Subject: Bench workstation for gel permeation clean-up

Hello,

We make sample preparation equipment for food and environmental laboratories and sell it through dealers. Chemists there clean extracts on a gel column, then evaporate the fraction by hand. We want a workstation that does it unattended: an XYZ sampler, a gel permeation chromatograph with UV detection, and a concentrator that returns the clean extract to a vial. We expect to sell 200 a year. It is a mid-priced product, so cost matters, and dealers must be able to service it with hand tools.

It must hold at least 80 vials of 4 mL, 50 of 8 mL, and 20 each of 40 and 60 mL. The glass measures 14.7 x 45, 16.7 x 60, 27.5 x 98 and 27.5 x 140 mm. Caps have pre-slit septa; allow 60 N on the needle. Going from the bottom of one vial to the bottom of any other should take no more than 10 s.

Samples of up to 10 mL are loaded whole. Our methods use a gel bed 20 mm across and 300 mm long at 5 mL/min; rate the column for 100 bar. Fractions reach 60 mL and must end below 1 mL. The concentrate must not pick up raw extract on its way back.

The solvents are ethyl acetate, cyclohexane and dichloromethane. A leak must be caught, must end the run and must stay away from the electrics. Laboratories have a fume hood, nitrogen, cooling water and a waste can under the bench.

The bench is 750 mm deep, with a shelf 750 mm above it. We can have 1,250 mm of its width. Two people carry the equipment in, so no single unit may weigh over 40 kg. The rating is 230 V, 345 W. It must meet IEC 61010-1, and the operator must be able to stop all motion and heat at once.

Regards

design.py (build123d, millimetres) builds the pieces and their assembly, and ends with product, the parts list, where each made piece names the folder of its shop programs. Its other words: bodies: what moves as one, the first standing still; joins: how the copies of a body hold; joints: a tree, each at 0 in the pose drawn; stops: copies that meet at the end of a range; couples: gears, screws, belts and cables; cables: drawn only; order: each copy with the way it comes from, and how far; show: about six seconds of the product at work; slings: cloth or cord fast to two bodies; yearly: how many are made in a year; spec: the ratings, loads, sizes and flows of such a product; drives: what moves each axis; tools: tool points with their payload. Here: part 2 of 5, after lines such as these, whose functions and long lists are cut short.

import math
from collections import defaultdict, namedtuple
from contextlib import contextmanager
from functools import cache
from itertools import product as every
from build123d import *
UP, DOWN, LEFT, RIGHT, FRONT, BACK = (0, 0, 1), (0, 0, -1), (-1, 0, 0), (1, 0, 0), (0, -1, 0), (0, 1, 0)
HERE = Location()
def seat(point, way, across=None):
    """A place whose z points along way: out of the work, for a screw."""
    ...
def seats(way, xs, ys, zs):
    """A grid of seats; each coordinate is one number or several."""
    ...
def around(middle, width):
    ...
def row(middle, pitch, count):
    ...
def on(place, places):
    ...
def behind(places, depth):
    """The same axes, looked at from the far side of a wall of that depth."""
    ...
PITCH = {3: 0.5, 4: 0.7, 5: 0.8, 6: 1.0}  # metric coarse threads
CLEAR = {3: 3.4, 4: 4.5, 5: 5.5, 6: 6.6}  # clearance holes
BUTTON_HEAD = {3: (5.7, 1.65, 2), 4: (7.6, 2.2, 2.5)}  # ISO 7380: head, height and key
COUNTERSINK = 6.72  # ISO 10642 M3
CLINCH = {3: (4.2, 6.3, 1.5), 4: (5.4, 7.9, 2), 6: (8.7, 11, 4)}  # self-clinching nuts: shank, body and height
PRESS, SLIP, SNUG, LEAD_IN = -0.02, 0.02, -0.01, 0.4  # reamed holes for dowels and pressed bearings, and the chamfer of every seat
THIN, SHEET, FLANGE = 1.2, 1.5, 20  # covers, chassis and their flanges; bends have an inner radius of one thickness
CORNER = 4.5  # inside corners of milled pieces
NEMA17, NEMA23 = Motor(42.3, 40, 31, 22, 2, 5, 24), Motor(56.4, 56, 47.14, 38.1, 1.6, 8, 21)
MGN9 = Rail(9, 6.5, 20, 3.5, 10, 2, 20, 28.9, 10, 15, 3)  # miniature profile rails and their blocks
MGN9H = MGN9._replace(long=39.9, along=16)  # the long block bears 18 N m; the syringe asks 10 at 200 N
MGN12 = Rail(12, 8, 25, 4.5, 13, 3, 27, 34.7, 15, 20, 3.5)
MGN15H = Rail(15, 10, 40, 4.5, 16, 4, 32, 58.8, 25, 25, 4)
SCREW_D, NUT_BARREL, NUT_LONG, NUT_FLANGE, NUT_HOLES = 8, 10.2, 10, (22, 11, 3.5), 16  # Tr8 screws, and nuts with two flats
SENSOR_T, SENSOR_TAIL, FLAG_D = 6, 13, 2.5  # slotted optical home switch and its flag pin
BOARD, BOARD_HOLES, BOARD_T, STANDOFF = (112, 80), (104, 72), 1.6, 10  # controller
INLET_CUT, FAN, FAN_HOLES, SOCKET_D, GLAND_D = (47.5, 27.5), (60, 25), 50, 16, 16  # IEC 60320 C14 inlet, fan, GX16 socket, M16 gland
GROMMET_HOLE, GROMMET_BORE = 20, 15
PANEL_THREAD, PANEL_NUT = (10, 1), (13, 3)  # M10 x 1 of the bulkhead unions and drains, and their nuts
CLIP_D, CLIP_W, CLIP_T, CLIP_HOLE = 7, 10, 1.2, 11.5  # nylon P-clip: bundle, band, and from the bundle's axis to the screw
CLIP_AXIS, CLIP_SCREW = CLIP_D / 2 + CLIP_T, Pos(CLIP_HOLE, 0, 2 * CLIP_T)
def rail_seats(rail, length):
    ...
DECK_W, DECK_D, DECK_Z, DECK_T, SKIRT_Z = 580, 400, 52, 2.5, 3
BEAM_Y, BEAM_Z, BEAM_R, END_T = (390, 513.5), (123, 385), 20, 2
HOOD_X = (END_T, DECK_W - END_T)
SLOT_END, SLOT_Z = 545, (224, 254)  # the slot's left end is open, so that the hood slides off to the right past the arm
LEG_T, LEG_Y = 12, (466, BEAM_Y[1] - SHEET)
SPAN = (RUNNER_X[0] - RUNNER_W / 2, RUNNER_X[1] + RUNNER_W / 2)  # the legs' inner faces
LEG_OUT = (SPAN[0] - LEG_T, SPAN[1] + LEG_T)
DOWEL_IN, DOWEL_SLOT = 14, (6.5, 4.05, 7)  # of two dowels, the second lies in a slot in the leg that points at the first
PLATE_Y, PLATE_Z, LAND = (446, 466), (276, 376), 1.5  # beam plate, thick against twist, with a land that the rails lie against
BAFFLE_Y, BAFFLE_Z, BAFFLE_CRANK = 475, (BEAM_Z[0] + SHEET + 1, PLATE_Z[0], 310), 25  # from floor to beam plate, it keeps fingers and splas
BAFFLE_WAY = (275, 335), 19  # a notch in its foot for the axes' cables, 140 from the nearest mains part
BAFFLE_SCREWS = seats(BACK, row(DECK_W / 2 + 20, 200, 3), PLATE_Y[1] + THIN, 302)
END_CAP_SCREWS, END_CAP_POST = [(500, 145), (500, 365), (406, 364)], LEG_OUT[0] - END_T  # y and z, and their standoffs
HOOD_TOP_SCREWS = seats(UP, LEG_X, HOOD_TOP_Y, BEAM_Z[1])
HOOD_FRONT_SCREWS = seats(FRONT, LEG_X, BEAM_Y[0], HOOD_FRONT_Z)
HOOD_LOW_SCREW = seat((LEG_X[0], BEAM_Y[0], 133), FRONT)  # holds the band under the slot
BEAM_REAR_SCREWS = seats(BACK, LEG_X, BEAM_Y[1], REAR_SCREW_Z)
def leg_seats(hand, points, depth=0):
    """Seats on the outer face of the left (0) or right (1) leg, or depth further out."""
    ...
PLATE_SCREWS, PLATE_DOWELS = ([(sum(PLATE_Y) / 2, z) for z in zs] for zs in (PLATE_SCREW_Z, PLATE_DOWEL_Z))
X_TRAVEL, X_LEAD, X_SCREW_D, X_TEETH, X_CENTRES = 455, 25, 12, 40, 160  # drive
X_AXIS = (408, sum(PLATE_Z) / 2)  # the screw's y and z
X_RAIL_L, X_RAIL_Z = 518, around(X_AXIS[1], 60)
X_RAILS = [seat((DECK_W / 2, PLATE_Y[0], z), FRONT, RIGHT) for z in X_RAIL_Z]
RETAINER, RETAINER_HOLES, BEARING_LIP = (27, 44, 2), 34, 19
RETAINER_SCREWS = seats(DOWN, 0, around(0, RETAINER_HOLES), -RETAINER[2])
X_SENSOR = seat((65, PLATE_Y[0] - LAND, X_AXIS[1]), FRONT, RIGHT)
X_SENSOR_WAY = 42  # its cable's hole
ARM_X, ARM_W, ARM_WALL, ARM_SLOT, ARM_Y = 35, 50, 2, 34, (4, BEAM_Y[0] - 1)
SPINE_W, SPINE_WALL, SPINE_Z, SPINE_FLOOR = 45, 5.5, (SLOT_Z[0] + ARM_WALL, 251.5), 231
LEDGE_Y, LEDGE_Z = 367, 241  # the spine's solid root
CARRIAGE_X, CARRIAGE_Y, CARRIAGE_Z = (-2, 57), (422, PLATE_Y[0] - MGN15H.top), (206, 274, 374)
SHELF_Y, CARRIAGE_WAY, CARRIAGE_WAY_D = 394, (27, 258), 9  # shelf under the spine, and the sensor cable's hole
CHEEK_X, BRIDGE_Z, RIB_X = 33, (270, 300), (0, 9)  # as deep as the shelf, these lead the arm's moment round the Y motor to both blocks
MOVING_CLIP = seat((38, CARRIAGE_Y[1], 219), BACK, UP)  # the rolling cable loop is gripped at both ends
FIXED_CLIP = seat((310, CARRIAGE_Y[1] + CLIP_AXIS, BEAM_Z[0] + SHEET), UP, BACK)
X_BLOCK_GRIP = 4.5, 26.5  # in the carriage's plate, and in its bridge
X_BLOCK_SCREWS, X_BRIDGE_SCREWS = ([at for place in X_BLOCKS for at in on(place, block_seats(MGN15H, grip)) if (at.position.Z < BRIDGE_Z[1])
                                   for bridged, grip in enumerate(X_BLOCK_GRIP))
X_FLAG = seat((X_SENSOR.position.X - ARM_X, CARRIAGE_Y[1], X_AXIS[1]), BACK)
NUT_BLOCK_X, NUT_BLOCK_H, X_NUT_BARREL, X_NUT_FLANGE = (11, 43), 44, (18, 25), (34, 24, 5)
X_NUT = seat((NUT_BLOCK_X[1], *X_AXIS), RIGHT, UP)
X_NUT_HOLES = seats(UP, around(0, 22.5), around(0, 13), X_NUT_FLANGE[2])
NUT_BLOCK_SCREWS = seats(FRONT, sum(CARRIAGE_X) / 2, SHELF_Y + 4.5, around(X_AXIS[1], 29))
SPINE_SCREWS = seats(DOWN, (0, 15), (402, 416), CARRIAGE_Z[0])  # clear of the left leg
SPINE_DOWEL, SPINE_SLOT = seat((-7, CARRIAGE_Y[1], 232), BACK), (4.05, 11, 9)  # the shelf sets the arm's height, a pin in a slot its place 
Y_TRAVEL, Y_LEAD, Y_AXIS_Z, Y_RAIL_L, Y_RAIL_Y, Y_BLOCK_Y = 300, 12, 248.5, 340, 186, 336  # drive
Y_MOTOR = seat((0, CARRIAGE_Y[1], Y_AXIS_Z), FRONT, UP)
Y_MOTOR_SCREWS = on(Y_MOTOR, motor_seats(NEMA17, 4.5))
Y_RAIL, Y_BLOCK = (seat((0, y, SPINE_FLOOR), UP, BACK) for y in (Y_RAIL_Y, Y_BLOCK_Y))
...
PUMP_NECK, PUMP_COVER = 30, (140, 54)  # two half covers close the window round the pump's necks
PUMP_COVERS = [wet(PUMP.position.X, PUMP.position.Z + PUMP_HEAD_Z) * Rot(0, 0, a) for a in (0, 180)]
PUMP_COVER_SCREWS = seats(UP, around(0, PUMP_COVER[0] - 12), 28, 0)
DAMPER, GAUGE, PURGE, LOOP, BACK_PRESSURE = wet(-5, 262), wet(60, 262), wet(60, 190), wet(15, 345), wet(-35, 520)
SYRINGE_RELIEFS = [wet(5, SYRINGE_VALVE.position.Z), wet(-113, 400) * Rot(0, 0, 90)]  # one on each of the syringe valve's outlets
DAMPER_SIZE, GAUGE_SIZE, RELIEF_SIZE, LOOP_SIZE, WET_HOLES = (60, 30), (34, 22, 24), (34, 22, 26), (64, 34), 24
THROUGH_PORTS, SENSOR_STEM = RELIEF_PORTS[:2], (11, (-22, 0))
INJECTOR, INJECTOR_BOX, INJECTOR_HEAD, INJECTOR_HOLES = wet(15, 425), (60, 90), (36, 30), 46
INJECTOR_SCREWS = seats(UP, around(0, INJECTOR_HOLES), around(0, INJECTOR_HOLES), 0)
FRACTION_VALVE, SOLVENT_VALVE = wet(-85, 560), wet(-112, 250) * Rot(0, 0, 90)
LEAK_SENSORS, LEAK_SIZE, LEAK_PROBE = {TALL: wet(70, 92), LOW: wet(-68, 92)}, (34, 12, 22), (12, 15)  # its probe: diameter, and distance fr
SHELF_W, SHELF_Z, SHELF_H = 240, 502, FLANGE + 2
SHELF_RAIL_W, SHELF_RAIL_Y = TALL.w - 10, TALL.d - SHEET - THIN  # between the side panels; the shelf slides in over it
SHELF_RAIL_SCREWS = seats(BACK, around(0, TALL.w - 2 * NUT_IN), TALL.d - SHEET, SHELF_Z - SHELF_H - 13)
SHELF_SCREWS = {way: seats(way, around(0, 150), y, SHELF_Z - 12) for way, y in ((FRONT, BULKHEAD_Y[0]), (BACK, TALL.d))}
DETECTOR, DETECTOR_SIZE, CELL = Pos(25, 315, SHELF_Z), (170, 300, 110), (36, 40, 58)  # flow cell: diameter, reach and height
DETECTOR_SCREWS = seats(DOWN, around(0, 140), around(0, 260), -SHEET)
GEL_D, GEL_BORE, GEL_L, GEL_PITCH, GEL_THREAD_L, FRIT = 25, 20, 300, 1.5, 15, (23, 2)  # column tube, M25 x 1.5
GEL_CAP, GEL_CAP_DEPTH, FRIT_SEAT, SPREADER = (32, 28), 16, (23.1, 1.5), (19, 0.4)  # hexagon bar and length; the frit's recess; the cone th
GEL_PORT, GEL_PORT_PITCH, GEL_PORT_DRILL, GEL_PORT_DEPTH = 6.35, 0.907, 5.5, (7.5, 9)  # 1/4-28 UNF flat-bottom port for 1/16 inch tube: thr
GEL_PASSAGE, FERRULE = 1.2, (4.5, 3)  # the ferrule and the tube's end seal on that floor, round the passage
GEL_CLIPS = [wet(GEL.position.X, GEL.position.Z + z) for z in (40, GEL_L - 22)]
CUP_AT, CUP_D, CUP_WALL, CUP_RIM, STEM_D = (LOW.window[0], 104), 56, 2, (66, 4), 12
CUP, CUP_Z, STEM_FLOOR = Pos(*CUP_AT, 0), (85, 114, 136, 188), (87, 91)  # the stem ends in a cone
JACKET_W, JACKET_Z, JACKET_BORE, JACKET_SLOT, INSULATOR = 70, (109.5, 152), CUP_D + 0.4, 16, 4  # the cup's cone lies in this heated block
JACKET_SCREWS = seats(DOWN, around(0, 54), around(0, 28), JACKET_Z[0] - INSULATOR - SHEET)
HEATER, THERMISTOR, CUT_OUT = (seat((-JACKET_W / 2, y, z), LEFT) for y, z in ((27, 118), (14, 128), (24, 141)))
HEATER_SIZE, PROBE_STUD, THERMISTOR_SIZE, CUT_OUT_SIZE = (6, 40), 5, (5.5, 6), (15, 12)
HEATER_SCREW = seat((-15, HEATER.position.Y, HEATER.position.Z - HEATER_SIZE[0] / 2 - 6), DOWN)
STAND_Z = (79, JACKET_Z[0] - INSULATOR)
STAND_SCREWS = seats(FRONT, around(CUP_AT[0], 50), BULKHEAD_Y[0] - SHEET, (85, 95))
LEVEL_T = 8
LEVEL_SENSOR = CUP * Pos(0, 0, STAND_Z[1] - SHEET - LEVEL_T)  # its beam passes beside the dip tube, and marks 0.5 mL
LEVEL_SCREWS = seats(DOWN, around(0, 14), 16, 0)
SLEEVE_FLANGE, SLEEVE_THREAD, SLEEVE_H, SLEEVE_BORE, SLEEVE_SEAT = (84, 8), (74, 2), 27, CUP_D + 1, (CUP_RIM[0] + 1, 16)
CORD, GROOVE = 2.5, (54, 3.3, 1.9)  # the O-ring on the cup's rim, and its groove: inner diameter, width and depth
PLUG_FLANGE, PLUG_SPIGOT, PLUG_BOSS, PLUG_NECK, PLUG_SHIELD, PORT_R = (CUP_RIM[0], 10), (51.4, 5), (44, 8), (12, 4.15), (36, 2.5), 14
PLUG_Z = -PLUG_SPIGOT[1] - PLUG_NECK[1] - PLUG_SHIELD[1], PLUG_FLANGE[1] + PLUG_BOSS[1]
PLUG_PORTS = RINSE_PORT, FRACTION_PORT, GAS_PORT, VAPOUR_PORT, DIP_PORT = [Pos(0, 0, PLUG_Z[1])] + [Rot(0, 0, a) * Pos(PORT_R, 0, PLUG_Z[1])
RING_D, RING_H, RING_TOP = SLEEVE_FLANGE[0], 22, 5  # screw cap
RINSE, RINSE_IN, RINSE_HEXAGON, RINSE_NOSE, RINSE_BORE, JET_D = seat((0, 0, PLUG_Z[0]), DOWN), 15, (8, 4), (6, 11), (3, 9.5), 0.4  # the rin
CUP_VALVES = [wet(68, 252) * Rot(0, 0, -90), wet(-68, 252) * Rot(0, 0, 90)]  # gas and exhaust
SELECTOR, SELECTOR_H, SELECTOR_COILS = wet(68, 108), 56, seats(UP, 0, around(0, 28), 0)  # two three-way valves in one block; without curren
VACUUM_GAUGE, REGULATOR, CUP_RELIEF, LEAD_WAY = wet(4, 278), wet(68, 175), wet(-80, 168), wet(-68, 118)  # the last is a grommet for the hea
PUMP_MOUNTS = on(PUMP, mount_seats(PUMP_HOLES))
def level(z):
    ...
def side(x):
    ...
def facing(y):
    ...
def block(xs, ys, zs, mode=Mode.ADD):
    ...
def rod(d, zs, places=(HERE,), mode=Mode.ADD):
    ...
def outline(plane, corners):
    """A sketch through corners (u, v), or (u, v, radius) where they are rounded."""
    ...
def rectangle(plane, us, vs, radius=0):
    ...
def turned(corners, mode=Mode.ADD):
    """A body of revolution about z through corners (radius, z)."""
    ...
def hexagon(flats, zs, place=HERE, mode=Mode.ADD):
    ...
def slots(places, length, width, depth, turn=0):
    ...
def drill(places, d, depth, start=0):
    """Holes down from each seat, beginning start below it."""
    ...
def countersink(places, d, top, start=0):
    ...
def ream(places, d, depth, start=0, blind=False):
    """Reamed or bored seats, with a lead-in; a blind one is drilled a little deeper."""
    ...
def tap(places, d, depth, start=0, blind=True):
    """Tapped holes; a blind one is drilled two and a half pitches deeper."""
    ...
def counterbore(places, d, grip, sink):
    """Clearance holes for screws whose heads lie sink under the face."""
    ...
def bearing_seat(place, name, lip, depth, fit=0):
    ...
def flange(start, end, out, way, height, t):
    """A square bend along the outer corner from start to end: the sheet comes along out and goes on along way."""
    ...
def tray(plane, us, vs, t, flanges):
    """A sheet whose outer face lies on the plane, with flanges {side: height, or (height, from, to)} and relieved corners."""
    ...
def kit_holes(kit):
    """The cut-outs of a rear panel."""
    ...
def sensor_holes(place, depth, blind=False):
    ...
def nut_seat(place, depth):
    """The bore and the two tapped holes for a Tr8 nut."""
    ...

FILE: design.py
def make_beam_plate():
    thick = PLATE_Y[1] - PLATE_Y[0]
    with BuildPart() as plate:
        block(SPAN, PLATE_Y, PLATE_Z)
        block(SPAN, (PLATE_Y[0] - LAND, PLATE_Y[0]), (X_RAIL_Z[0] + MGN15H.w / 2, X_RAIL_Z[1] - MGN15H.w / 2))
        for rail in X_RAILS:
            tap(on(rail, rail_seats(MGN15H, X_RAIL_L)), 3, 8, MGN15H.h - MGN15H.sink)
        tap(BAFFLE_SCREWS, 3, 6.5, THIN)
        sensor_holes(X_SENSOR, 6, blind=True)
        drill(seats(BACK, X_SENSOR_WAY, PLATE_Y[1], X_AXIS[1]), 10, thick + LAND)
        for hand in (0, 1):
            tap(leg_seats(hand, PLATE_SCREWS), 5, 10, LEG_T)
            ream(leg_seats(hand, PLATE_DOWELS), 4 + PRESS, DOWEL_IN + 1, LEG_T, blind=True)
    return plate.part


def make_bearing_retainer():
    with BuildPart() as retainer:
        extrude(rectangle(level(-RETAINER[2]), around(0, RETAINER[0]), around(0, RETAINER[1]), 4), RETAINER[2])
        drill([HERE], BEARING_LIP, RETAINER[2])
        drill(RETAINER_SCREWS, CLEAR[3], RETAINER[2])
    return retainer.part


def make_baffle():
    (low, step, top), y, t = BAFFLE_Z, PLATE_Y[1], THIN
    knee, mitre = step + (BAFFLE_Y - t - y) / math.tan(math.radians(BAFFLE_CRANK)), t * math.tan(math.radians(BAFFLE_CRANK / 2))
    with BuildPart() as baffle:  # cranked back to clear the Y motor
        extrude(outline(side(SPAN[0] + 1), [(y, top), (y, knee, 2 * t), (BAFFLE_Y - t, step, t), (BAFFLE_Y - t, low), (BAFFLE_Y, low),
                                            (BAFFLE_Y, step + mitre, 2 * t), (y + t, knee + mitre, t), (y + t, top)]), SPAN[1] - SPAN[0] - 2, dir=RIGHT)
        extrude(rectangle(facing(BAFFLE_Y), BAFFLE_WAY[0], around(low, 2 * BAFFLE_WAY[1]), 6), t, dir=FRONT, mode=Mode.SUBTRACT)
        drill(BAFFLE_SCREWS, CLEAR[3], t)
    return baffle.part


def make_hood():
    (y0, y1), (z0, z1), t = BEAM_Y, BEAM_Z, SHEET
    with BuildPart() as hood:
        extrude(outline(side(HOOD_X[0]), [(y0 + FLANGE, z0), (y0, z0, 2 * t), (y0, z1, BEAM_R), (y1, z1), (y1, z1 - t),
                                          (y0 + t, z1 - t, BEAM_R - t), (y0 + t, z0 + t, t), (y0 + FLANGE, z0 + t)]), HOOD_X[1] - HOOD_X[0], dir=RIGHT)
        extrude(rectangle(facing(y0), (-10, SLOT_END), SLOT_Z, 2), t, dir=BACK, mode=Mode.SUBTRACT)
        drill([*HOOD_TOP_SCREWS, HOOD_LOW_SCREW], CLEAR[3], t)
        drill(HOOD_FRONT_SCREWS, CLEAR[4], t)
    return hood.part


def make_beam_rear_panel():
    """: it closes the beam behind and below, and carries the electrics."""
    between = (SPAN[0] + 1, SPAN[1] - 1)
    with BuildPart() as panel:
        tray(facing(BEAM_Y[1]), HOOD_X, (BEAM_Z[0], BEAM_Z[1] - SHEET), SHEET,
             {"-v": (BEAM_Y[1] - BEAM_Y[0] - FLANGE - 0.5, *between), "+v": (FLANGE, *between)})
        drill(BEAM_REAR_SCREWS, CLEAR[3], SHEET)
        kit_holes(BEAM_KIT)
        drill([HOSE_BEAM], GLAND_D + 0.2, SHEET)
        drill([FIXED_CLIP * CLIP_SCREW], 4, SHEET, 2 * CLIP_T)
        slots([seat((x, BEAM_Y[1], z), BACK, UP) for x0, z in ((210, 185), (470, 335)) for x in row(x0, 10, 10)], 50, 4, SHEET)
    return panel.part


def end_cap(hand):
    way, x = ((RIGHT, 0), (LEFT, DECK_W))[hand]
    (y0, y1), (z0, z1), back = BEAM_Y, BEAM_Z, 3 * END_T
    ends, relief = (y0 + FLANGE + 0.5, y1 - FLANGE / 2), END_T
    with BuildPart() as cap:
        extrude(outline(side(x), [(y0, z0, 3), (y1, z0, 1), (y1, z1, 1), (y0, z1, BEAM_R)]), END_T, dir=way)
        block(around(x, 2 * END_T), (ends[0] - relief, ends[1] + relief), (z0, z0 + back), Mode.SUBTRACT)
        flange(*[(x, y, z0) for y in ends], DOWN, way, LEG_OUT[0] - 0.5, END_T)  # closes the underside
        drill(leg_seats(hand, END_CAP_SCREWS, LEG_OUT[0]), CLEAR[3], END_T)
    return cap.part


def make_left_end_cap():
    return end_cap(0)


def make_right_end_cap():
    return end_cap(1)


# ================================================================ sampler: X carriage and arm
def make_x_carriage():
    (x0, x1), (y0, y1), (z0, z1, z2), half = CARRIAGE_X, CARRIAGE_Y, CARRIAGE_Z, SPINE_W / 2
    rib_top = X_RAIL_Z[1] + MGN15H.across / 2
    with BuildPart() as carriage:
        extrude(outline(facing(y0), [(-half, z0), (x1, z0, 3), (x1, z2, 3), (x0, z2, 3), (x0, z1, 8), (-half, z1, 3)]), y1 - y0, dir=BACK)
        extrude(outline(facing(y0), [(-half, z0), (x1, z0, 3), (x1, BRIDGE_Z[1], 3), (RIB_X[1], BRIDGE_Z[1], CORNER), (RIB_X[1], rib_top, 3), (RIB_X[0], rib_top, 3),
                                     (RIB_X[0], BRIDGE_Z[0], 3), (CHEEK_X, BRIDGE_Z[0], CORNER), (CHEEK_X, SPINE_Z[0], CORNER), (-half, SPINE_Z[0])]), y0 - SHELF_Y, dir=FRONT)
        drill([seat((RIB_X[0], *X_AXIS), LEFT)], X_SCREW_D + 2, RIB_X[1] - RIB_X[0])
        counterbore(X_BLOCK_SCREWS, 3, X_BLOCK_GRIP[0], y1 - y0 - X_BLOCK_GRIP[0])
        counterbore(X_BRIDGE_SCREWS, 3, X_BLOCK_GRIP[1], y1 - SHELF_Y - X_BLOCK_GRIP[1])
        counterbore(Y_MOTOR_SCREWS, 3, 4.5, y1 - y0 - 4.5)
        ream([Y_MOTOR * Rot(180, 0, 0)], NEMA17.pilot + 0.1, y1 - y0)
        tap(NUT_BLOCK_SCREWS, 4, y1 - y0, y0 - SHELF_Y - 4.5, blind=False)
        ream([X_FLAG], FLAG_D + PRESS, y1 - y0)
        drill(seats(FRONT, CARRIAGE_WAY[0], y0, CARRIAGE_WAY[1]), CARRIAGE_WAY_D, y1 - y0)
        tap([MOVING_CLIP * CLIP_SCREW], 4, 9, 2 * CLIP_T)
        drill(SPINE_SCREWS, CLEAR[4], SPINE_Z[0] - z0)
        ream([SPINE_DOWEL], 4 + PRESS, y1 - y0)
    return carriage.part


def make_nut_block():
    with BuildPart() as housing:
        block(NUT_BLOCK_X, (SHELF_Y, CARRIAGE_Y[0]), around(X_AXIS[1], NUT_BLOCK_H))
        ream([X_NUT], X_NUT_BARREL[0] + 0.1, NUT_BLOCK_X[1] - NUT_BLOCK_X[0])
        tap(on(X_NUT, X_NUT_HOLES), 3, 8, X_NUT_FLANGE[2])
        counterbore(NUT_BLOCK_SCREWS, 4, CARRIAGE_Y[0] - SHELF_Y, 4.5)
    return housing.part


def make_arm_spine():
    inside, floor = around(0, SPINE_W - 2 * SPINE_WALL), SPINE_FLOOR - SPINE_Z[0]
    with BuildPart() as spine:
        block(around(0, SPINE_W), (ARM_Y[0], CARRIAGE_Y[0]), SPINE_Z)
        block(inside, (0, CARRIAGE_Y[1]), (LEDGE_Z, SLOT_Z[1]), Mode.SUBTRACT)
        extrude(rectangle(level(SPINE_FLOOR), inside, (-10, LEDGE_Y), CORNER), LEDGE_Z - SPINE_FLOOR, mode=Mode.SUBTRACT)
        extrude(rectangle(level(LEDGE_Z), *Y_SENSOR_BAY, CORNER), SPINE_Z[1] - LEDGE_Z, mode=Mode.SUBTRACT)
        tap(on(Y_RAIL, rail_seats(MGN12, Y_RAIL_L)), 3, floor, MGN12.h - MGN12.sink, blind=False)
        drill(ARM_CAP_SCREWS, CLEAR[3], floor, ARM_WALL)
        tap(SLEEVE_SCREWS, 3, 7, ARM_WALL)
        tap(SPINE_SCREWS, 4, LEDGE_Z - SPINE_Z[0], SPINE_Z[0] - CARRIAGE_Z[0], blind=False)
        slots([seat((SPINE_DOWEL.position.X, CARRIAGE_Y[0], SPINE_Z[0]), DOWN, BACK)], 2 * SPINE_SLOT[1], SPINE_SLOT[0], SPINE_SLOT[2])
        sensor_holes(Y_SENSOR, 6, blind=True)
    return spine.part


def make_arm_sleeve():
    with BuildPart() as sleeve:  # a stock tube, 50 x 30 x 2
        block(around(0, ARM_W), ARM_Y, SLOT_Z)
        block(around(0, ARM_W - 2 * ARM_WALL), ARM_Y, (SLOT_Z[0] + ARM_WALL, SLOT_Z[1] - ARM_WALL), Mode.SUBTRACT)
        block(around(0, ARM_SLOT), ARM_Y, (SPINE_FLOOR, SLOT_Z[1]), Mode.SUBTRACT)
        drill(ARM_CAP_SCREWS + SLEEVE_SCREWS, CLEAR[3], ARM_WALL)
    return sleeve.part


def make_arm_cap():
    with BuildPart() as cap:
        extrude(rectangle(facing(0), around(0, ARM_W), SLOT_Z, 1), ARM_Y[0], dir=BACK)
        block(around(0, ARM_SLOT - 0.4), (ARM_Y[0], ARM_CAP_Y), (SPINE_FLOOR, SLOT_Z[1]))
        bearing_seat(Y_BEARING, "684", 7.5, 8, SNUG)
        tap(ARM_CAP_SCREWS, 3, 7, SPINE_FLOOR - SLOT_Z[0])
    return cap.part


# ================================================================ sampler: head
def make_y_carriage():
    (y0, y1, y2), (z0, z1, z2), tunnel = RIDER_Y, RIDER_Z, SCREW_D + 3
    with BuildPart() as rider:
        block(around(0, RIDER_W), (y0, y2), (z1, z2))
        block(around(0, RIDER_W), (y1, y2), (z0, z1))
        block(around(0, MGN12.w + 2), (y1, y2), (z0, SPINE_FLOOR + MGN12.h + 1), Mode.SUBTRACT)  # passes over the rail
        slots([seat((0, y0, Y_AXIS_Z + SCREW_D / 2 + 1), UP, BACK)], 2 * (y1 - y0 - 1), tunnel, z2 - z1)
        nut_seat(Y_NUT, y2 - y1 + tunnel / 2 + 1)
        counterbore(Y_BLOCK_SCREWS, 3, 7, z2 - z1 - 7)
        tap(BRACKET_SCREWS, 3, 8, HEAD_Z[0] - z2)
        ream(BRACKET_DOWELS, 3 + PRESS, z2 - z1, HEAD_Z[0] - z2)
        ream([Y_FLAG], FLAG_D + PRESS, 6, blind=True)
    return rider.part


def make_head_bracket():
    wall, base, lug = (HEAD_X[2] - BRACKET_T, HEAD_X[2]), HEAD_Z[0] - RIDER_Z[2], HEAD_X[0] + HEAD_PAD + HEAD_WALL
    with BuildPart() as bracket:
        block((HEAD_X[0], HEAD_X[2]), (HEAD_Y[0], HEAD_Y[2]), (RIDER_Z[2], HEAD_Z[0]))
        block(wall, (HEAD_IN[2], HEAD_IN[4]), (HEAD_Z[0], HEAD_Z[1] - 2))
        block(wall, (HEAD_IN[2], HEAD_IN[3] + HEAD_GAP), (HEAD_Z[0], BRACKET_TOP))
        block((lug, lug + LUG_T), LUG_Y, (HEAD_Z[0], LUG_TOP))
        drill(BRACKET_SCREWS, CLEAR[3], base)
        ream(behind(BRACKET_DOWELS, base), 3 + SLIP, base)
        drill(COLUMN_SCREWS, CLEAR[4], BRACKET_T)
        ream(behind(COLUMN_DOWELS, BRACKET_T), 3 + SLIP, BRACKET_T)
        tap(HEAD_COVER_SCREWS[:2], 3, LUG_T, HEAD_WALL, blind=False)
        tap(HEAD_COVER_SCREWS[2:], 3, 8, HEAD_WALL)
        tap(on(HEAD_BOARD, HEAD_BOARD_SCREWS), 3, base, HEAD_SPACER + BOARD_T, blind=False)
    return bracket.part


def make_z_column():
    floor, top_wall, plate = COLUMN_FLOOR - HEAD_X[2], COLUMN_Z[1] - POCKET_Z[1], HEAD_Z[2] - COLUMN_Z[1]
    with BuildPart() as column:
        block(HEAD_X[2:], HEAD_Y[:2], COLUMN_Z)
        extrude(rectangle(side(COLUMN_FLOOR), (HEAD_Y[0] + COLUMN_WALL, HEAD_Y[1] - COLUMN_WALL), POCKET_Z, CORNER), HEAD_X[3] - COLUMN_FLOOR, mode=Mode.SUBTRACT)
        tap(on(Z_RAIL, rail_seats(MGN9, Z_RAIL_L)), 3, floor, MGN9.h - MGN9.sink, blind=False)
        tap(COLUMN_SCREWS, 4, floor, BRACKET_T, blind=False)
        ream(COLUMN_DOWELS, 3 + PRESS, floor, BRACKET_T)
        tap(SIDE_COVER_SCREWS, 3, 6.5, SIDE_COVER_T)
        bearing_seat(Z_SCREW, "695", 11, top_wall)
        drill([Z_LOW_BEARING * Rot(180, 0, 0)], 7.5, POCKET_Z[0] - COLUMN_Z[0])
        tap(TOP_PLATE_SCREWS[:2], 3, 7, plate)
        tap(TOP_PLATE_SCREWS[2:], 3, top_wall, plate, blind=False)
        drill([Z_SENSOR], CLEAR[3], top_wall, plate)
        tap(FOOT_SCREWS, 3, 7.5, COLUMN_Z[0] - FOOT_Z - 3.5)
        tap(on(COLLECTOR, COLLECTOR_SCREWS), 3, 7.5, COLLECTOR_Z[2])
    return column.part


def make_column_cover():
    with BuildPart() as cover:
        extrude(rectangle(side(HEAD_X[3]), HEAD_Y[:2], COLUMN_Z, 1), SIDE_COVER_T)
        extrude(rectangle(side(HEAD_X[3]), around(Z_RAIL_Y, NECK_W + 2), (POCKET_Z[0] + 1, POCKET_Z[1] - 1), 1), SIDE_COVER_T, mode=Mode.SUBTRACT)
        drill(SIDE_COVER_SCREWS, CLEAR[3], SIDE_COVER_T)
    return cover.part


def make_top_plate():
    t = HEAD_Z[2] - COLUMN_Z[1]
    with BuildPart() as plate:
        extrude(rectangle(level(COLUMN_Z[1]), (HEAD_IN[1], HEAD_X[3]), HEAD_IN[2:4], 2), t)
        slots([Z_MOTOR * Pos(0, 0, t)], NEMA17.pilot + 2.4, NEMA17.pilot + 0.4, t)  # the motor slides to tighten the belt
        slots(Z_MOTOR_SCREWS, CLEAR[3] + 2, CLEAR[3], t)
        drill([Z_SCREW], 11, t, -t)
        drill([*TOP_PLATE_SCREWS, Z_SENSOR], CLEAR[3], t)
        drill([Z_BUSH], BUSH[1], t)
        sensor_holes(Z_SENSOR, t)
        tap(HEAD_CAP_SCREWS, 3, t, HEAD_CAP_SCREWS[0].position.Z - HEAD_Z[2], blind=False)
    return plate.part


def make_z_slide():
    (y0, y1, y2), (z0, z1, z2), back = SLIDE_Y, SLIDE_Z, COLUMN_FLOOR + MGN9.top
    with BuildPart() as slide:
        block(SLIDE_X, (y0, y1), (z0, z1))
        block((back, back + SLIDE_T), (y1, y2), (z0, z1))
        block((back, back + SLIDE_T), (Z_RAIL_Y - MGN9.wide / 2, y2), (z1, z2))  # clear of the nut's flange
        block((back, HOLDER_X[0]), around(Z_RAIL_Y, NECK_W), (z0, z2))
        nut_seat(Z_NUT, z1 - z0)
        drill(Z_BLOCK_SCREWS, 3.2, SLIDE_T)
        tap(HOLDER_SCREWS, 3, HOLDER_X[0] - back, 9, blind=False)
        ream([Z_FLAG], FLAG_D + PRESS, 7, blind=True)
    return slide.part


def make_needle_holder():
    with BuildPart() as holder:
        extrude(rectangle(side(HOLDER_X[0]), HOLDER_Y, HOLDER_Z, 2), HOLDER_X[1] - HOLDER_X[0])
        counterbore(HOLDER_SCREWS, 3, 9, HOLDER_X[1] - HOLDER_X[0] - 9)
        drill([HUB], HUB_THREAD - PITCH[HUB_THREAD], HOLDER_Z[1] - HOLDER_Z[0])
        tap([HUB], HUB_THREAD, HUB_IN + 3, blind=False)
    return holder.part


def make_needle_hub():
    r, (flats, top) = HUB_THREAD / 2, HUB_HEXAGON
    with BuildPart() as hub:
        hexagon(flats, (0, top))
        turned([(0, -HUB_IN), (r - 0.7, -HUB_IN), (r, 0.7 - HUB_IN), (r, -2), (r - 0.7, -2), (r - 0.7, 0), (0, 0)])
        rod(HUB_SOCKET, (-HUB_IN, top), mode=Mode.SUBTRACT)  # the needle is silver-soldered in below
        tap([Pos(0, 0, top)], HUB_THREAD, HUB_PORT)
    return hub.part


def make_needle():
    length = NEEDLE_Z[1] - NEEDLE_Z[0]
    with BuildPart() as needle:
        rod(NEEDLE_D, (-NEEDLE_D, length))
        rod(NEEDLE_D - 2 * NEEDLE_WALL, (-NEEDLE_D, length), mode=Mode.SUBTRACT)
        split(bisect_by=Plane.XY.rotated((0, -NEEDLE_POINT, 0)))
    return needle.part


def make_stripper_foot():
    x0, x1 = HEAD_X[2:]
    guide = [Pos(*NEEDLE_AT, GUIDE[1])]
    with BuildPart() as foot:
        extrude(outline(level(FOOT_Z), [(x0, HEAD_Y[0]), (x1, HEAD_Y[0], CORNER), (x1, FOOT_Y[0], 2), (FOOT_X, FOOT_Y[0], 2), (FOOT_X, FOOT_Y[1], 2),
                                        (x1, FOOT_Y[1], 2), (x1, HEAD_Y[1], CORNER), (x0, HEAD_Y[1])]), COLUMN_Z[0] - FOOT_Z)
        rod(GUIDE[0], (FOOT_Z - GUIDE[1], 0), guide)
        drill(guide, GUIDE[2], GUIDE[1] - FOOT_Z)
        countersink(guide, GUIDE[2], 5)
        bearing_seat(Z_LOW_BEARING, "684", 7.5, COLUMN_Z[0] - FOOT_Z, SNUG)
        counterbore(FOOT_SCREWS, 3, COLUMN_Z[0] - FOOT_Z, 3.5)
    return foot.part


def make_head_cover():
    (x0, x1, x2, _), (y0, y1, y2), (z0, z1, z2, _), t = HEAD_X, HEAD_Y, HEAD_Z, HEAD_WALL
    plan = lambda z, x, front, back, r: outline(level(z), [(x, front, r), (x2 - HEAD_GAP, front), (x2 - HEAD_GAP, back), (x, back, r)])
    with BuildPart() as cover:
        extrude(plan(z0, x0, y0, y2, 3), z1 - z0)
        extrude(plan(z1, x1, y0, y1, 3), z2 - z1)
        extrude(plan(z0, x0 + t, y0 + t, y2 - t, 1.2), z1 - z0 - t, mode=Mode.SUBTRACT)
        extrude(plan(z0, x1 + t, y0 + t, y1 - t, 1.2), z2 - z0, mode=Mode.SUBTRACT)
        drill([HOSE_HEAD], GLAND_D + 0.4, t)
        drill([COLLECTOR_BUSH], BUSH[1], t)
        block((x0 + t, x0 + t + HEAD_PAD), LUG_Y, (z0, LUG_TOP))
        drill(HEAD_COVER_SCREWS[:2], BUTTON_HEAD[3][0] + 0.7, HEAD_PAD, -HEAD_PAD)
        drill(HEAD_COVER_SCREWS, CLEAR[3], t)
    return cover.part

def make_head_cap():
    xs, ys, t = (HEAD_X[1], HEAD_X[3] + 2), HEAD_Y[:2], HEAD_WALL
    with BuildPart() as cap:
        extrude(rectangle(level(COLUMN_Z[1] + HEAD_GAP), xs, ys, 3), HEAD_Z[3] - COLUMN_Z[1] - HEAD_GAP)
        fillet(cap.edges().group_by(Axis.Z)[-1], 1.5)
        extrude(rectangle(level(COLUMN_Z[1]), (xs[0] + t, xs[1] - t), (ys[0] + t, ys[1] - t), 1.2), HEAD_Z[3] - COLUMN_Z[1] - t, mode=Mode.SUBTRACT)
        block((xs[0], HEAD_X[2]), ys, (COLUMN_Z[1], HEAD_Z[2] + HEAD_GAP), Mode.SUBTRACT)  # over the black cover
        rod(7, (HEAD_Z[2] - HEAD_CAP_SCREWS[0].position.Z, 0), HEAD_CAP_SCREWS)
        rod(9, (-2, 6), HEAD_CAP_SCREWS)
        counterbore(HEAD_CAP_SCREWS, 3, 20, 7)
    return cap.part


# ================================================================ sampler: racks and wash block
@cache
def rack_plate(vial=None):
    with BuildPart() as plate:
        with BuildSketch():
            RectangleRounded(RACK_W, RACK_D, 4)
            with GridLocations(*RACK_POSTS, 2, 2):
                Circle(CLEAR[POST_STUD[0]] / 2, mode=Mode.SUBTRACT)
            if vial:
                with GridLocations(*vial.pitch, vial.columns, vial.rows):
                    Circle(vial.hole / 2, mode=Mode.SUBTRACT)
        extrude(amount=-RACK_T)
    return plate.part


@cache
def rack_pillar(length, pinned):
    """A leg with a locating pin below, or a post with a tapped hole; both have a stud on top."""
    r, stud, pin, top = POST_D / 2, POST_STUD[0] / 2, POST_PIN[0] / 2, length + POST_STUD[1]
    foot = [(0, -POST_PIN[1]), (PIN_TIP / 2, -POST_PIN[1]), (pin, -DECK_T), (pin, 0)] if pinned else [(0, 0)]
    with BuildPart() as pillar:
        turned([*foot, (r - 0.3, 0), (r, 0.3), (r, length - 0.3), (r - 0.3, length), (stud - 0.5, length), (stud - 0.5, length + 1.5),
                (stud, length + 1.5), (stud, top - 0.5), (stud - 0.5, top), (0, top)])
        if not pinned:
            tap([seat((0, 0, 0), DOWN)], POST_STUD[0], 7)
    return pillar.part


def make_rack_floor():
    return rack_plate()


def make_rack_plate_90():
    return rack_plate(VIALS[4])


def make_rack_plate_60():
    return rack_plate(VIALS[8])


def make_rack_plate_24():
    return rack_plate(VIALS[40])


def make_long_rack_leg():
    return rack_pillar(VIALS[4].floor - RACK_T, True)


def make_middle_rack_leg():
    return rack_pillar(VIALS[40].floor - RACK_T, True)


def make_short_rack_leg():
    return rack_pillar(VIALS[60].floor - RACK_T, True)


def make_short_rack_post():
    return rack_pillar(post_length(VIALS[4]), False)


def make_middle_rack_post():
    return rack_pillar(post_length(VIALS[40]), False)


def make_long_rack_post():
    return rack_pillar(post_length(VIALS[60]), False)


def make_wash_block():
    """Two blind wells wash the needle's outside and overflow into the third, which drains."""
    w, d, h = WASH_SIZE
    with BuildPart() as wash:
        extrude(rectangle(Plane.XY, around(0, w), around(0, d), 3), h)
        extrude(rectangle(level(h), around(0, WASH_BASIN[0]), around(0, WASH_BASIN[1]), 8), -WASH_BASIN[2], mode=Mode.SUBTRACT)
        drill(seats(UP, 0, row(0, WASH_PITCH, 3), h), *WASH_WELL)
        drill([WASH_DRAIN], 5 - PITCH[5], d / 2 - WASH_PITCH)
        tap([WASH_DRAIN], 5, PLASTIC_PORT - 2, blind=False)
        tap(WASH_SCREWS, 4, 14, DECK_T + SHEET)
    return wash.part


# ================================================================ the two cabinets' sheet metal
def front_plan(plane, half, front, back, radius):
    return outline(plane, [(-half, back), (-half, front, radius), (half, front, radius), (half, back)])


def case_floor(case):
    """: a tray with a rounded nose that carries the doors."""
    half, nose = case.w / 2 - SHEET, FRONT_R + SHEET
    flanged = (FLANGE, nose + 3, case.d - 3 * SHEET)  # the flanges run on past the front feet
    with BuildPart() as floor:
        tray(Plane((0, 0, FLOOR_Z), LEFT, DOWN), (-half, half), (FRONT_R, case.d), SHEET, {"-u": flanged, "+u": flanged, "+v": FLOOR_Z - PLINTH_Z[0]})
        extrude(front_plan(level(FLOOR_Z), half - 0.3, SHEET + 0.3, nose, FRONT_R - SHEET - 0.3), SHEET, dir=DOWN)
        drill(side_seats(case, DOWN) + bulkhead_seats(case, DOWN), CLEAR[3], SHEET)
        drill(plinth_seats(case), CLINCH[3][0], SHEET, SHEET)
        drill(foot_seats(case), CLINCH[6][0], SHEET)
        drill([Pos(x, y, FLOOR_Z) for x, y in pin_points(case)], PIN[0] + 0.3, SHEET)
        drill([stay_place(case) * STAY_EYES[1]], CLINCH[4][0], SHEET)
        drill(on(lamp_board_place(case), lamp_board_seats(case)), CLINCH[3][0], SHEET, BOARD_T + LAMP_STANDOFF - SHEET)
        drill([DOOR_BUFFER] + PUMP_MOUNTS * (case is TALL), CLEAR[4], SHEET, BUFFER)
        drill([*floor_ways(case), waste_exit(case)], GROMMET_HOLE, SHEET)
        drill([tray_drain(case)], PANEL_THREAD[0] + 0.4, SHEET, TRAY_T)
        extrude(rectangle(Plane(union_plate_place(case)), *(around(0, v) for v in UNION_WINDOW), 3), SHEET, dir=FRONT, mode=Mode.SUBTRACT)
        drill(on(union_plate_place(case), UNION_PLATE_SCREWS), CLINCH[3][0], SHEET, SHEET)
        slots([seat((x, case.d - 62, FLOOR_Z), UP, BACK) for x in row(0, 10, 12)], 44, 4, SHEET)  # the fan blows in, so no vapour enters, and its air leaves here
    return floor.part


def case_plinth(case):
    half, height = case.w / 2, PLINTH_Z[1] - PLINTH_Z[0]
    with BuildPart() as plinth:
        extrude(front_plan(level(PLINTH_Z[0]), half, 0, case.d, FRONT_R), height, dir=UP)
        extrude(front_plan(level(PLINTH_Z[0]), half - SHEET, SHEET, case.d, FRONT_R - SHEET), height, dir=UP, mode=Mode.SUBTRACT)
        drill(plinth_seats(case), CLEAR[3], SHEET)
        drill(lamp_seats(case), LAMP_D + 0.1, SHEET)
    return plinth.part


@cache
def case_side(case):
    """The same piece left and right, drawn about the middle of its outer face."""
    left = side_places(case)[0]
    with BuildPart() as panel:
        tray(Plane.XY, around(0, case.d - SHEET - FRAME_Y[1]), around(0, case.h - THIN - FLOOR_Z), THIN, dict.fromkeys(("-u", "+u", "-v", "+v"), FLANGE))
        drill(on(left.inverse(), [at for at in side_nuts(case) if at.position.X < 0]), CLINCH[3][0], THIN)
        if case is TALL:
            for place, screw in zip(side_places(case), SHELF_RAIL_SCREWS):
                drill([place.inverse() * screw], CLEAR[3], THIN)
    return panel.part


def case_top(case):
    with BuildPart() as top:
        extrude(rectangle(level(case.h - THIN), around(0, case.w), (FRAME_Y[1] + 0.2, case.d), 1), THIN)
        drill(side_seats(case, UP) + bulkhead_seats(case, UP), CLEAR[3], THIN)
    return top.part


def case_rear(case):
    with BuildPart() as rear:
        extrude(rectangle(facing(case.d), around(0, case.w), (FLOOR_Z, case.h - THIN), 1), SHEET, dir=FRONT)
        drill(side_seats(case, BACK) + SHELF_SCREWS[BACK] * (case is TALL), CLEAR[3], SHEET)
        kit_holes(KITS[case])
        if case is TALL:
            slots([seat((x, case.d, 570), BACK, UP) for x in row(0, 10, 18)], 70, 4, SHEET)  # vents behind the detector's lamp
            drill(SHELF_RAIL_SCREWS, BUTTON_HEAD[3][0] + 1.3, SHEET, -SHEET)
        else:
            drill([PUMP_SOCKET], SOCKET_D + 0.2, SHEET)
    return rear.part


def case_frame(case):
    """The dark edging between front and case; its flange carries the front cap."""
    with BuildPart() as frame:
        tray(facing(FRAME_Y[1]), around(0, case.w), (FLOOR_Z, case.h - CAP_T), SHEET, {"+v": (FLANGE + 2, *around(0, case.w - 96))})
        extrude(rectangle(facing(FRAME_Y[1]), around(0, case.w - 2 * FLANGE - 2), (case.sill, case.h - case.lintel), 20), SHEET, dir=FRONT, mode=Mode.SUBTRACT)
        drill(side_seats(case, FRONT), CLEAR[3], SHEET)
        drill(cap_seats(case), CLINCH[3][0], SHEET, CAP_T)
    return frame.part


def case_cap(case):
    with BuildPart() as cap:
        extrude(front_plan(level(case.h - CAP_T), case.w / 2, 0, FRAME_Y[1], FRONT_R), CAP_T, dir=UP)
        drill(cap_seats(case), CLEAR[3], CAP_T)
        countersink(cap_seats(case), CLEAR[3], COUNTERSINK)
        drill([seat((x, y, case.h - CAP_T), DOWN) for x, y in pin_points(case)], PIN[0] + 0.2, 3.6)
    return cap.part


def valve_holes(place, wall=SHEET):
    drill([place], VALVE_COIL[0] + 1, wall)
    drill(on(place, from_behind(VALVE_HOLES, wall)), CLEAR[3], wall)


def bulkhead(case):
    """: the wall between the wet parts and the electrics, before their holes are cut."""
    flanged = (FLANGE + 2, *around(0, case.w - 2 * FLANGE - 8))
    with BuildPart() as wall:
        tray(Plane((0, BULKHEAD_Y[0], 0), LEFT, BACK), around(0, case.w - 4), (FLOOR_Z, case.h - THIN), SHEET, {"-v": flanged, "+v": flanged})
        drill(bulkhead_seats(case, UP), CLINCH[3][0], SHEET, THIN)
        drill(bulkhead_seats(case, DOWN), CLINCH[3][0], SHEET, SHEET)
        drill(on(LEAK_SENSORS[case], from_behind(WET_HOLES)), CLEAR[4], SHEET)
        drill([LEAK_SENSORS[case]], 7.5, SHEET)
    return wall.part


def make_cabinet_bulkhead():
    drive, cell = Pos(SYRINGE_X, 0), wet(DETECTOR.position.X, SHELF_Z + CELL[2])
    width, low, high = FINGER_SLOT
    with BuildPart() as wall:
        add(bulkhead(TALL))
        extrude(rectangle(facing(BULKHEAD_Y[0]), around(PUMP.position.X, PUMP_WINDOW[0]), around(PUMP.position.Z + PUMP_HEAD_Z, PUMP_WINDOW[1]), 8), SHEET, dir=BACK, mode=Mode.SUBTRACT)
        extrude(rectangle(facing(BULKHEAD_Y[0]), around(SYRINGE_X, width), (low, high), 3), SHEET, dir=BACK, mode=Mode.SUBTRACT)
        valve_holes(drive * SYRINGE_VALVE)
        valve_holes(FRACTION_VALVE)
        valve_holes(SOLVENT_VALVE)
        drill([screw for cover in PUMP_COVERS for screw in on(cover, PUMP_COVER_SCREWS)], CLEAR[3], SHEET)
        drill(on(drive, DRIVE_SCREWS) + on(INJECTOR, INJECTOR_SCREWS) + GEL_CLIPS, CLEAR[4], SHEET)
        for place in (DAMPER, GAUGE, PURGE, LOOP, BACK_PRESSURE, *SYRINGE_RELIEFS):
            drill(on(place, from_behind(WET_HOLES)), CLEAR[4], SHEET)
        drill([GAUGE], SENSOR_STEM[0] + 1, SHEET)
        drill([INJECTOR], INJECTOR_HEAD[0] + 1, SHEET)
        drill([cell], CELL[0] + 2, SHEET)
        drill(SHELF_SCREWS[FRONT], CLEAR[3], SHEET)
    return wall.part


def make_concentrator_bulkhead():
    with BuildPart() as wall:
        add(bulkhead(LOW))
        for place in CUP_VALVES:
            valve_holes(place)
        drill(STAND_SCREWS, CLINCH[4][0], SHEET, SHEET)
        drill([LEAD_WAY], GROMMET_HOLE, SHEET)
        drill(on(SELECTOR, SELECTOR_COILS), VALVE_COIL[0] + 1, SHEET)
        drill(on(SELECTOR, from_behind(VALVE_HOLES)), CLEAR[3], SHEET)
        drill([VACUUM_GAUGE], SENSOR_STEM[0] + 1, SHEET)
        for place in (REGULATOR, CUP_RELIEF, VACUUM_GAUGE):
            drill(on(place, from_behind(WET_HOLES)), CLEAR[4], SHEET)
    return wall.part


def make_detector_shelf():
    with BuildPart() as shelf:
        tray(Plane((0, 0, SHELF_Z), LEFT, DOWN), around(0, SHELF_W), (BULKHEAD_Y[1], TALL.d - SHEET), SHEET, dict.fromkeys(("-u", "+u", "-v", "+v"), SHELF_H))
        drill(SHELF_SCREWS[FRONT] + SHELF_SCREWS[BACK], CLINCH[3][0], SHEET, SHEET)
        drill(on(DETECTOR, DETECTOR_SCREWS), CLEAR[4], SHEET)
    return shelf.part


def make_shelf_rail():
    y, top, t = SHELF_RAIL_Y, SHELF_Z - SHELF_H, SHEET
    with BuildPart() as rail:
        extrude(outline(side(-SHELF_RAIL_W / 2), [(y, top - SHELF_H), (y, top, 2 * t), (y - FLANGE, top), (y - FLANGE, top - t), (y - t, top - t, t), (y - t, top - SHELF_H)]),
                SHELF_RAIL_W, dir=RIGHT)
        drill(SHELF_RAIL_SCREWS, CLINCH[3][0], t, THIN)
    return rail.part


def make_pump_cover():
    with BuildPart() as cover:
        extrude(rectangle(level(-2 * SHEET), around(0, PUMP_COVER[0]), (0.1, PUMP_COVER[1]), 2), SHEET)
        drill(seats(UP, PUMP_HEADS, 0, -SHEET), PUMP_NECK + 2, SHEET)
        drill(PUMP_COVER_SCREWS, CLINCH[3][0], SHEET, SHEET)
    return cover.part


def make_union_plate():
    with BuildPart() as plate:
        extrude(rectangle(Plane.XY, *(around(0, v) for v in UNION_PLATE), 3), SHEET)
        drill(UNIONS, PANEL_THREAD[0] + 0.2, SHEET)
        drill(UNION_PLATE_SCREWS, CLEAR[3], SHEET)
    return plate.part


def tray_hollow(case, inset, height=TRAY_H):
    """What a drip tray's outer face (inset 0) or its inner face encloses, up to a height above the floor."""
    slope = math.tan(math.radians(TRAY_DRAFT))
    shrink = inset + (TRAY_H - inset) * slope
    (x0, x1), (y0, y1) = tray_x(case), TRAY_Y
    with BuildPart() as hollow:
        extrude(rectangle(level(FLOOR_Z + inset), (x0 + shrink, x1 - shrink), (y0 + shrink, y1 - shrink), TRAY_R - inset), height - inset, taper=-TRAY_DRAFT)
        fillet(hollow.edges().group_by(Axis.Z)[0], TRAY_R / 2 - inset)
    return hollow.part


def drip_tray(case):
    """: a seamless pan under all the wet joints, which drains to the waste can."""
    with BuildPart() as pan:
        add(tray_hollow(case, 0))
        add(tray_hollow(case, TRAY_T), mode=Mode.SUBTRACT)
        drill([tray_drain(case)], PANEL_THREAD[0] + 0.2, TRAY_T)
    return pan.part


def make_cabinet_floor():
    return case_floor(TALL)


def make_cabinet_plinth():
    return case_plinth(TALL)


def make_cabinet_side():
    return case_side(TALL)


def make_cabinet_top():
    return case_top(TALL)


def make_cabinet_rear():
    return case_rear(TALL)


def make_cabinet_frame():
    return case_frame(TALL)


def make_cabinet_cap():
    return case_cap(TALL)


def make_cabinet_drip_tray():
    return drip_tray(TALL)


def make_concentrator_floor():
    return case_floor(LOW)


def make_concentrator_plinth():
    return case_plinth(LOW)


def make_concentrator_side():
    return case_side(LOW)


def make_concentrator_top():
    return case_top(LOW)


def make_concentrator_rear():
    return case_rear(LOW)


def make_concentrator_frame():
    return case_frame(LOW)


def make_concentrator_cap():
    return case_cap(LOW)


def make_concentrator_drip_tray():
    return drip_tray(LOW)


# ================================================================ doors: ABS sheet, bent hot, on bonded blocks
def front_skin(case, xs, window):
    """The part of a cabinet's curved front that lies between xs."""
    z0, z1 = door_z(case)
    with BuildPart() as skin:
        extrude(front_plan(level(z0), case.w / 2, 0, DOOR_BACK, FRONT_R), z1 - z0, dir=UP)
        extrude(front_plan(level(z0), case.w / 2 - DOOR_T, DOOR_T, DOOR_BACK, FRONT_R - DOOR_T), z1 - z0, dir=UP, mode=Mode.SUBTRACT)
        block(xs, (0, DOOR_BACK), (z0, z1), Mode.INTERSECT)
        if window:
            x, z, w, h = case.window
            extrude(rectangle(facing(0), around(x, w), around(z, h), WINDOW_R), DOOR_T, dir=BACK, mode=Mode.SUBTRACT)
    return skin.part


def make_cabinet_door():
    with BuildPart() as door:
        add(front_skin(TALL, (-TALL.w / 2, TALL.door_end), True))
        fillet(door.edges().filter_by(Axis.Y).group_by(Axis.X)[-1].sort_by(Axis.Z)[0], DOOR_NOSE)  # a hand opens it by this corner
    return door.part


def make_window_reveal(bevel=True):
    w, h = TALL.window[2:]
    with BuildPart() as reveal:
        extrude(rectangle(Plane.XY, around(0, w + 2 * GLASS_LAP), around(0, h + 2 * GLASS_LAP), 3), REVEAL_T)
        extrude(rectangle(Plane.XY, around(0, w - 2 * REVEAL_BEVEL), around(0, h - 2 * REVEAL_BEVEL), WINDOW_R - REVEAL_BEVEL), REVEAL_T, mode=Mode.SUBTRACT)
        if bevel:
            chamfer(reveal.faces().sort_by(Axis.Z)[0].inner_wires()[0].edges(), REVEAL_BEVEL)
    return reveal.part


def make_fixed_front():
    return front_skin(TALL, (TALL.door_end + DOOR_GAP, TALL.w / 2), False)


def make_concentrator_door():
    return front_skin(LOW, (-LOW.w / 2, LOW.door_end), True)


@cache
def make_door_block():
    length, depth, t = DOOR_BLOCK
    with BuildPart() as corner:
        extrude(outline(Plane.XY, [(DOOR_T, DOOR_T, FRONT_R - DOOR_T), (length, DOOR_T), (length, DOOR_BACK), (DOOR_T, DOOR_BACK)]), t, dir=UP)
        block((0, length), (depth, DOOR_BACK), (0, t), Mode.SUBTRACT)
        pins = [Pos(x, y, t) for x, y in (PIVOT, BLOCK_PIN)]
        ream(pins, PIN[0] - 0.03, t)
        countersink(behind(pins, t), PIN[0] - 0.03, PIN[0] - 0.03 + 2 * LEAD_IN)
    return corner.part


@cache
def make_stay_block():
    width, depth, height = STAY_BLOCK
    with BuildPart() as anchor:
        extrude(rectangle(Plane.XY, around(0, width), (DOOR_T, depth), 1), height)
        tap(STAY_EYES[:1], 4, height, blind=False)
    return anchor.part


@cache
def make_catch_block():
    length = FRAME_Y[0] - DOOR_T - 0.5
    with BuildPart() as catch:
        extrude(rectangle(Plane.XY, around(0, CATCH[0]), around(0, CATCH[1]), 2), length)
        drill([Pos(0, 0, length)], MAGNET[0] + 0.1, MAGNET[1] - 0.5)
    return catch.part


# ================================================================ syringe drive and column
def make_syringe_plate():
    t, (width, low, high) = DRIVE_Y[1] - DRIVE_Y[0], FINGER_SLOT
    with BuildPart() as plate:
        extrude(rectangle(facing(DRIVE_Y[0]), around(0, DRIVE_W), DRIVE_Z, 3), t, dir=BACK)
        extrude(rectangle(facing(DRIVE_Y[0]), around(0, width), (low, high), 3.5), t, dir=BACK, mode=Mode.SUBTRACT)
        tap(on(SYRINGE_RAIL, rail_seats(MGN9H, SYRINGE_RAIL_L)), 3, t, MGN9H.h - MGN9H.sink, blind=False)
        tap(DRIVE_SCREWS, 4, t, SHEET, blind=False)
        counterbore(MOUNT_SCREWS[0] + MOUNT_SCREWS[1], 4, t, 4.5)
        valve_holes(SYRINGE_VALVE, t + SHEET)
        sensor_holes(SYRINGE_SENSOR, t)
    return plate.part


def mount_blank(k):
    extrude(rectangle(level(MOUNT_Z[k]), around(0, DRIVE_W), (DRIVE_Y[1], DRIVE_Y[1] + MOUNT_D), 1), MOUNT_T)
    tap(MOUNT_SCREWS[k], 4, 10, DRIVE_Y[1] - DRIVE_Y[0] - 4.5)


def make_syringe_bearing_mount():
    with BuildPart() as mount:
        mount_blank(0)
        bearing_seat(SYRINGE_BEARING, "684", 7.5, MOUNT_T, SNUG)
    return mount.part


def make_syringe_motor_mount():
    with BuildPart() as mount:
        mount_blank(1)
        ream([SYRINGE_MOTOR * Rot(180, 0, 0)], NEMA17.pilot + 0.1, MOUNT_T)
        counterbore(SYRINGE_MOTOR_SCREWS, 3, 4.5, MOUNT_T - 4.5)
    return mount.part


def make_syringe_pusher():
    (x0, x1, x2), (y0, y1), (z0, z1, z2), half, tip = PUSHER_X, PUSHER_Y, PUSHER_Z, FINGER_W / 2, BARREL_Y - 8
    with BuildPart() as pusher:
        extrude(outline(level(z0), [(x0, y0), (-half, y0, CORNER), (-half, tip, 3), (half, tip, 3), (half, y0, CORNER), (x2, y0), (x2, y1), (x0, y1)]), FINGER_Z[1] - z0, dir=UP)
        block((x0, x2), (y0, y1), (z0, z1))
        block((x1, x2), (y0, y1), (z0, z2))
        nut_seat(SYRINGE_NUT, z1 - z0)
        counterbore(SYRINGE_BLOCK_SCREWS, 3, 17.5, y1 - y0 - 17.5)
        drill(PLUNGER_SCREWS, CLEAR[3], FINGER_Z[1] - z0)
        ream([SYRINGE_FLAG], FLAG_D + PRESS, 11)
    return pusher.part


def make_slot_strip():
    """It rides on the syringe's finger, and covers the bulkhead's slot wherever the finger stands."""
    (width, low, high), t = FINGER_SLOT, STRIP_Y[1] - STRIP_Y[0]
    with BuildPart() as strip:
        extrude(rectangle(facing(STRIP_Y[0]), around(0, width + 10), (low - 6, high + SYRINGE_STROKE + 6), 2), t, dir=BACK)
        extrude(rectangle(facing(STRIP_Y[0]), around(0, FINGER_W + PRESS), around(sum(FINGER_Z) / 2, FINGER_W + PRESS)), t, dir=BACK, mode=Mode.SUBTRACT)
    return strip.part


def make_column_tube():
    r, bore, root = GEL_D / 2, GEL_BORE / 2, GEL_D / 2 - 1
    end = [(bore, 0), (root, 0), (r, 1), (r, GEL_THREAD_L), (root, GEL_THREAD_L), (root, GEL_THREAD_L + 3), (r, GEL_THREAD_L + 3)]
    with BuildPart() as tube:
        turned(end + [(x, GEL_L - z) for x, z in reversed(end)])
    return tube.part


@cache
def make_column_cap():
    """Drawn from the tube's end: the frit lies in a recess, and its ring is squeezed between that end and the recess's floor."""
    mouth, floor, shoulder = FRIT[1] - GEL_CAP_DEPTH, FRIT[1], FRIT[1] - FRIT_SEAT[1]
    top, r, recess = mouth + GEL_CAP[1], GEL_D / 2, FRIT_SEAT[0] / 2
    with BuildPart() as cap:
        hexagon(GEL_CAP[0], (mouth, top))
        turned([(0, mouth), (r, mouth), (r, shoulder - 4.15), (r + 0.2, shoulder - 4.15), (r + 0.2, shoulder), (recess, shoulder), (recess, floor),
                (SPREADER[0] / 2, floor), (0, floor + SPREADER[1])], Mode.SUBTRACT)
        for d, depth in ((GEL_PORT, GEL_PORT_DEPTH[0]), (GEL_PORT_DRILL, GEL_PORT_DEPTH[1]), (GEL_PASSAGE, top - floor)):
            drill([Pos(0, 0, top)], d, depth)
    return cap.part


# ================================================================ the concentrator's cup holder
def stem_slot(top, depth):
    """Open to the front, so that the cup comes out."""
    slots([seat((0, -JACKET_W / 2, top), UP, BACK)], JACKET_W + JACKET_SLOT, JACKET_SLOT, depth)


def make_cup_stand():
    """Drawn, like the jacket, from the cup's axis."""
    (z0, z1), front, back, t = STAND_Z, -JACKET_W / 2, BULKHEAD_Y[0] - CUP_AT[1], SHEET
    with BuildPart() as stand:
        extrude(outline(side(-JACKET_W / 2), [(back, z0), (back, z1, 2 * t), (front, z1), (front, z1 - t), (back - t, z1 - t, t), (back - t, z0)]), JACKET_W, dir=RIGHT)
        stem_slot(z1, t)
        drill(on(CUP.inverse(), STAND_SCREWS) + JACKET_SCREWS, CLEAR[4], t)
        drill(on(CUP.inverse() * LEVEL_SENSOR, LEVEL_SCREWS), CLINCH[3][0], t, LEVEL_T)
    return stand.part


def jacket_cone(d):
    """The height at which the cup's cone is d across."""
    return CUP_Z[1] + (CUP_Z[2] - CUP_Z[1]) * (d - STEM_D) / (CUP_D - STEM_D)


def make_heating_jacket():
    """It heats the cup's cone and the wall above it; the stem stays cool, so the last millilitre doesn't run dry."""
    (z0, z1), r, throat = JACKET_Z, JACKET_BORE / 2, JACKET_SLOT / 2
    with BuildPart() as jacket:
        block(around(0, JACKET_W), around(0, JACKET_W), JACKET_Z)
        turned([(0, z0), (throat, z0), (throat, jacket_cone(JACKET_SLOT)), (r, jacket_cone(JACKET_BORE)), (r, z1 - 1), (r + 1, z1), (0, z1)], Mode.SUBTRACT)
        stem_slot(z1, z1 - z0)
        tap(JACKET_SCREWS, 4, 8, SHEET + INSULATOR)
        ream([HEATER], HEATER_SIZE[0] + SLIP, HEATER_SIZE[1] + 1)
        tap([HEATER_SCREW], 3, 6.5, 0.5, blind=False)
        tap([THERMISTOR], 3, PROBE_STUD + 1)
        tap([CUT_OUT], 4, PROBE_STUD + 1.5)
    return jacket.part


def make_cup_sleeve():
    (flange_d, t), r, bore = SLEEVE_FLANGE, SLEEVE_THREAD[0] / 2, SLEEVE_BORE / 2
    with BuildPart() as sleeve:
        turned([(bore, 0), (flange_d / 2, 0), (flange_d / 2, t), (r - 1.5, t), (r - 1.5, t + 4.15), (r, t + 4.15), (r, SLEEVE_H - 1.5), (r - 1.5, SLEEVE_H),
                (SLEEVE_SEAT[0] / 2, SLEEVE_H), (SLEEVE_SEAT[0] / 2, SLEEVE_SEAT[1]), (bore, SLEEVE_SEAT[1])])
    return sleeve.part


def make_cup_plug():
    """Its flange lands on the glass, which sets the O-ring's squeeze. The vapour port opens above a shield, which splashes can't pass in a straight line."""
    spigot, rim, boss, neck, shield = (size[0] / 2 for size in (PLUG_SPIGOT, PLUG_FLANGE, PLUG_BOSS, PLUG_NECK, PLUG_SHIELD))
    (bottom, top), low, gap = PLUG_Z, -PLUG_SPIGOT[1], -PLUG_SPIGOT[1] - PLUG_NECK[1]
    with BuildPart() as plug:
        turned([(0, bottom), (shield, bottom), (shield, gap), (neck, gap), (neck, low), (spigot - 1, low), (spigot, low + 1), (spigot, 0), (rim, 0),
                (rim, PLUG_FLANGE[1]), (boss, PLUG_FLANGE[1]), (boss, top - 1), (boss - 1, top), (0, top)])
        revolve(rectangle(Plane.XZ, (GROOVE[0] / 2, GROOVE[0] / 2 + GROOVE[1]), (0, GROOVE[2])), Axis.Z, mode=Mode.SUBTRACT)
        tap(PLUG_PORTS[1:], LOW_PORT, PLASTIC_PORT)
        tap([RINSE], LOW_PORT, top - bottom, blind=False)
        for port in PLUG_PORTS[1:]:
            drill([port], TUBE_D + 0.1, top - (low if port is VAPOUR_PORT else bottom))
    return plug.part


def make_cup_ring():
    r, thread, hole, low = RING_D / 2, SLEEVE_THREAD[0] / 2, PLUG_BOSS[0] / 2 + 0.5, RING_TOP - RING_H
    with BuildPart() as ring:
        turned([(hole, 0), (thread + 0.2, 0), (thread + 0.2, -4.15), (thread, -4.15), (thread, low), (r - 1, low), (r, low + 1), (r, RING_TOP - 1), (r - 1, RING_TOP), (hole, RING_TOP)])
    return ring.part
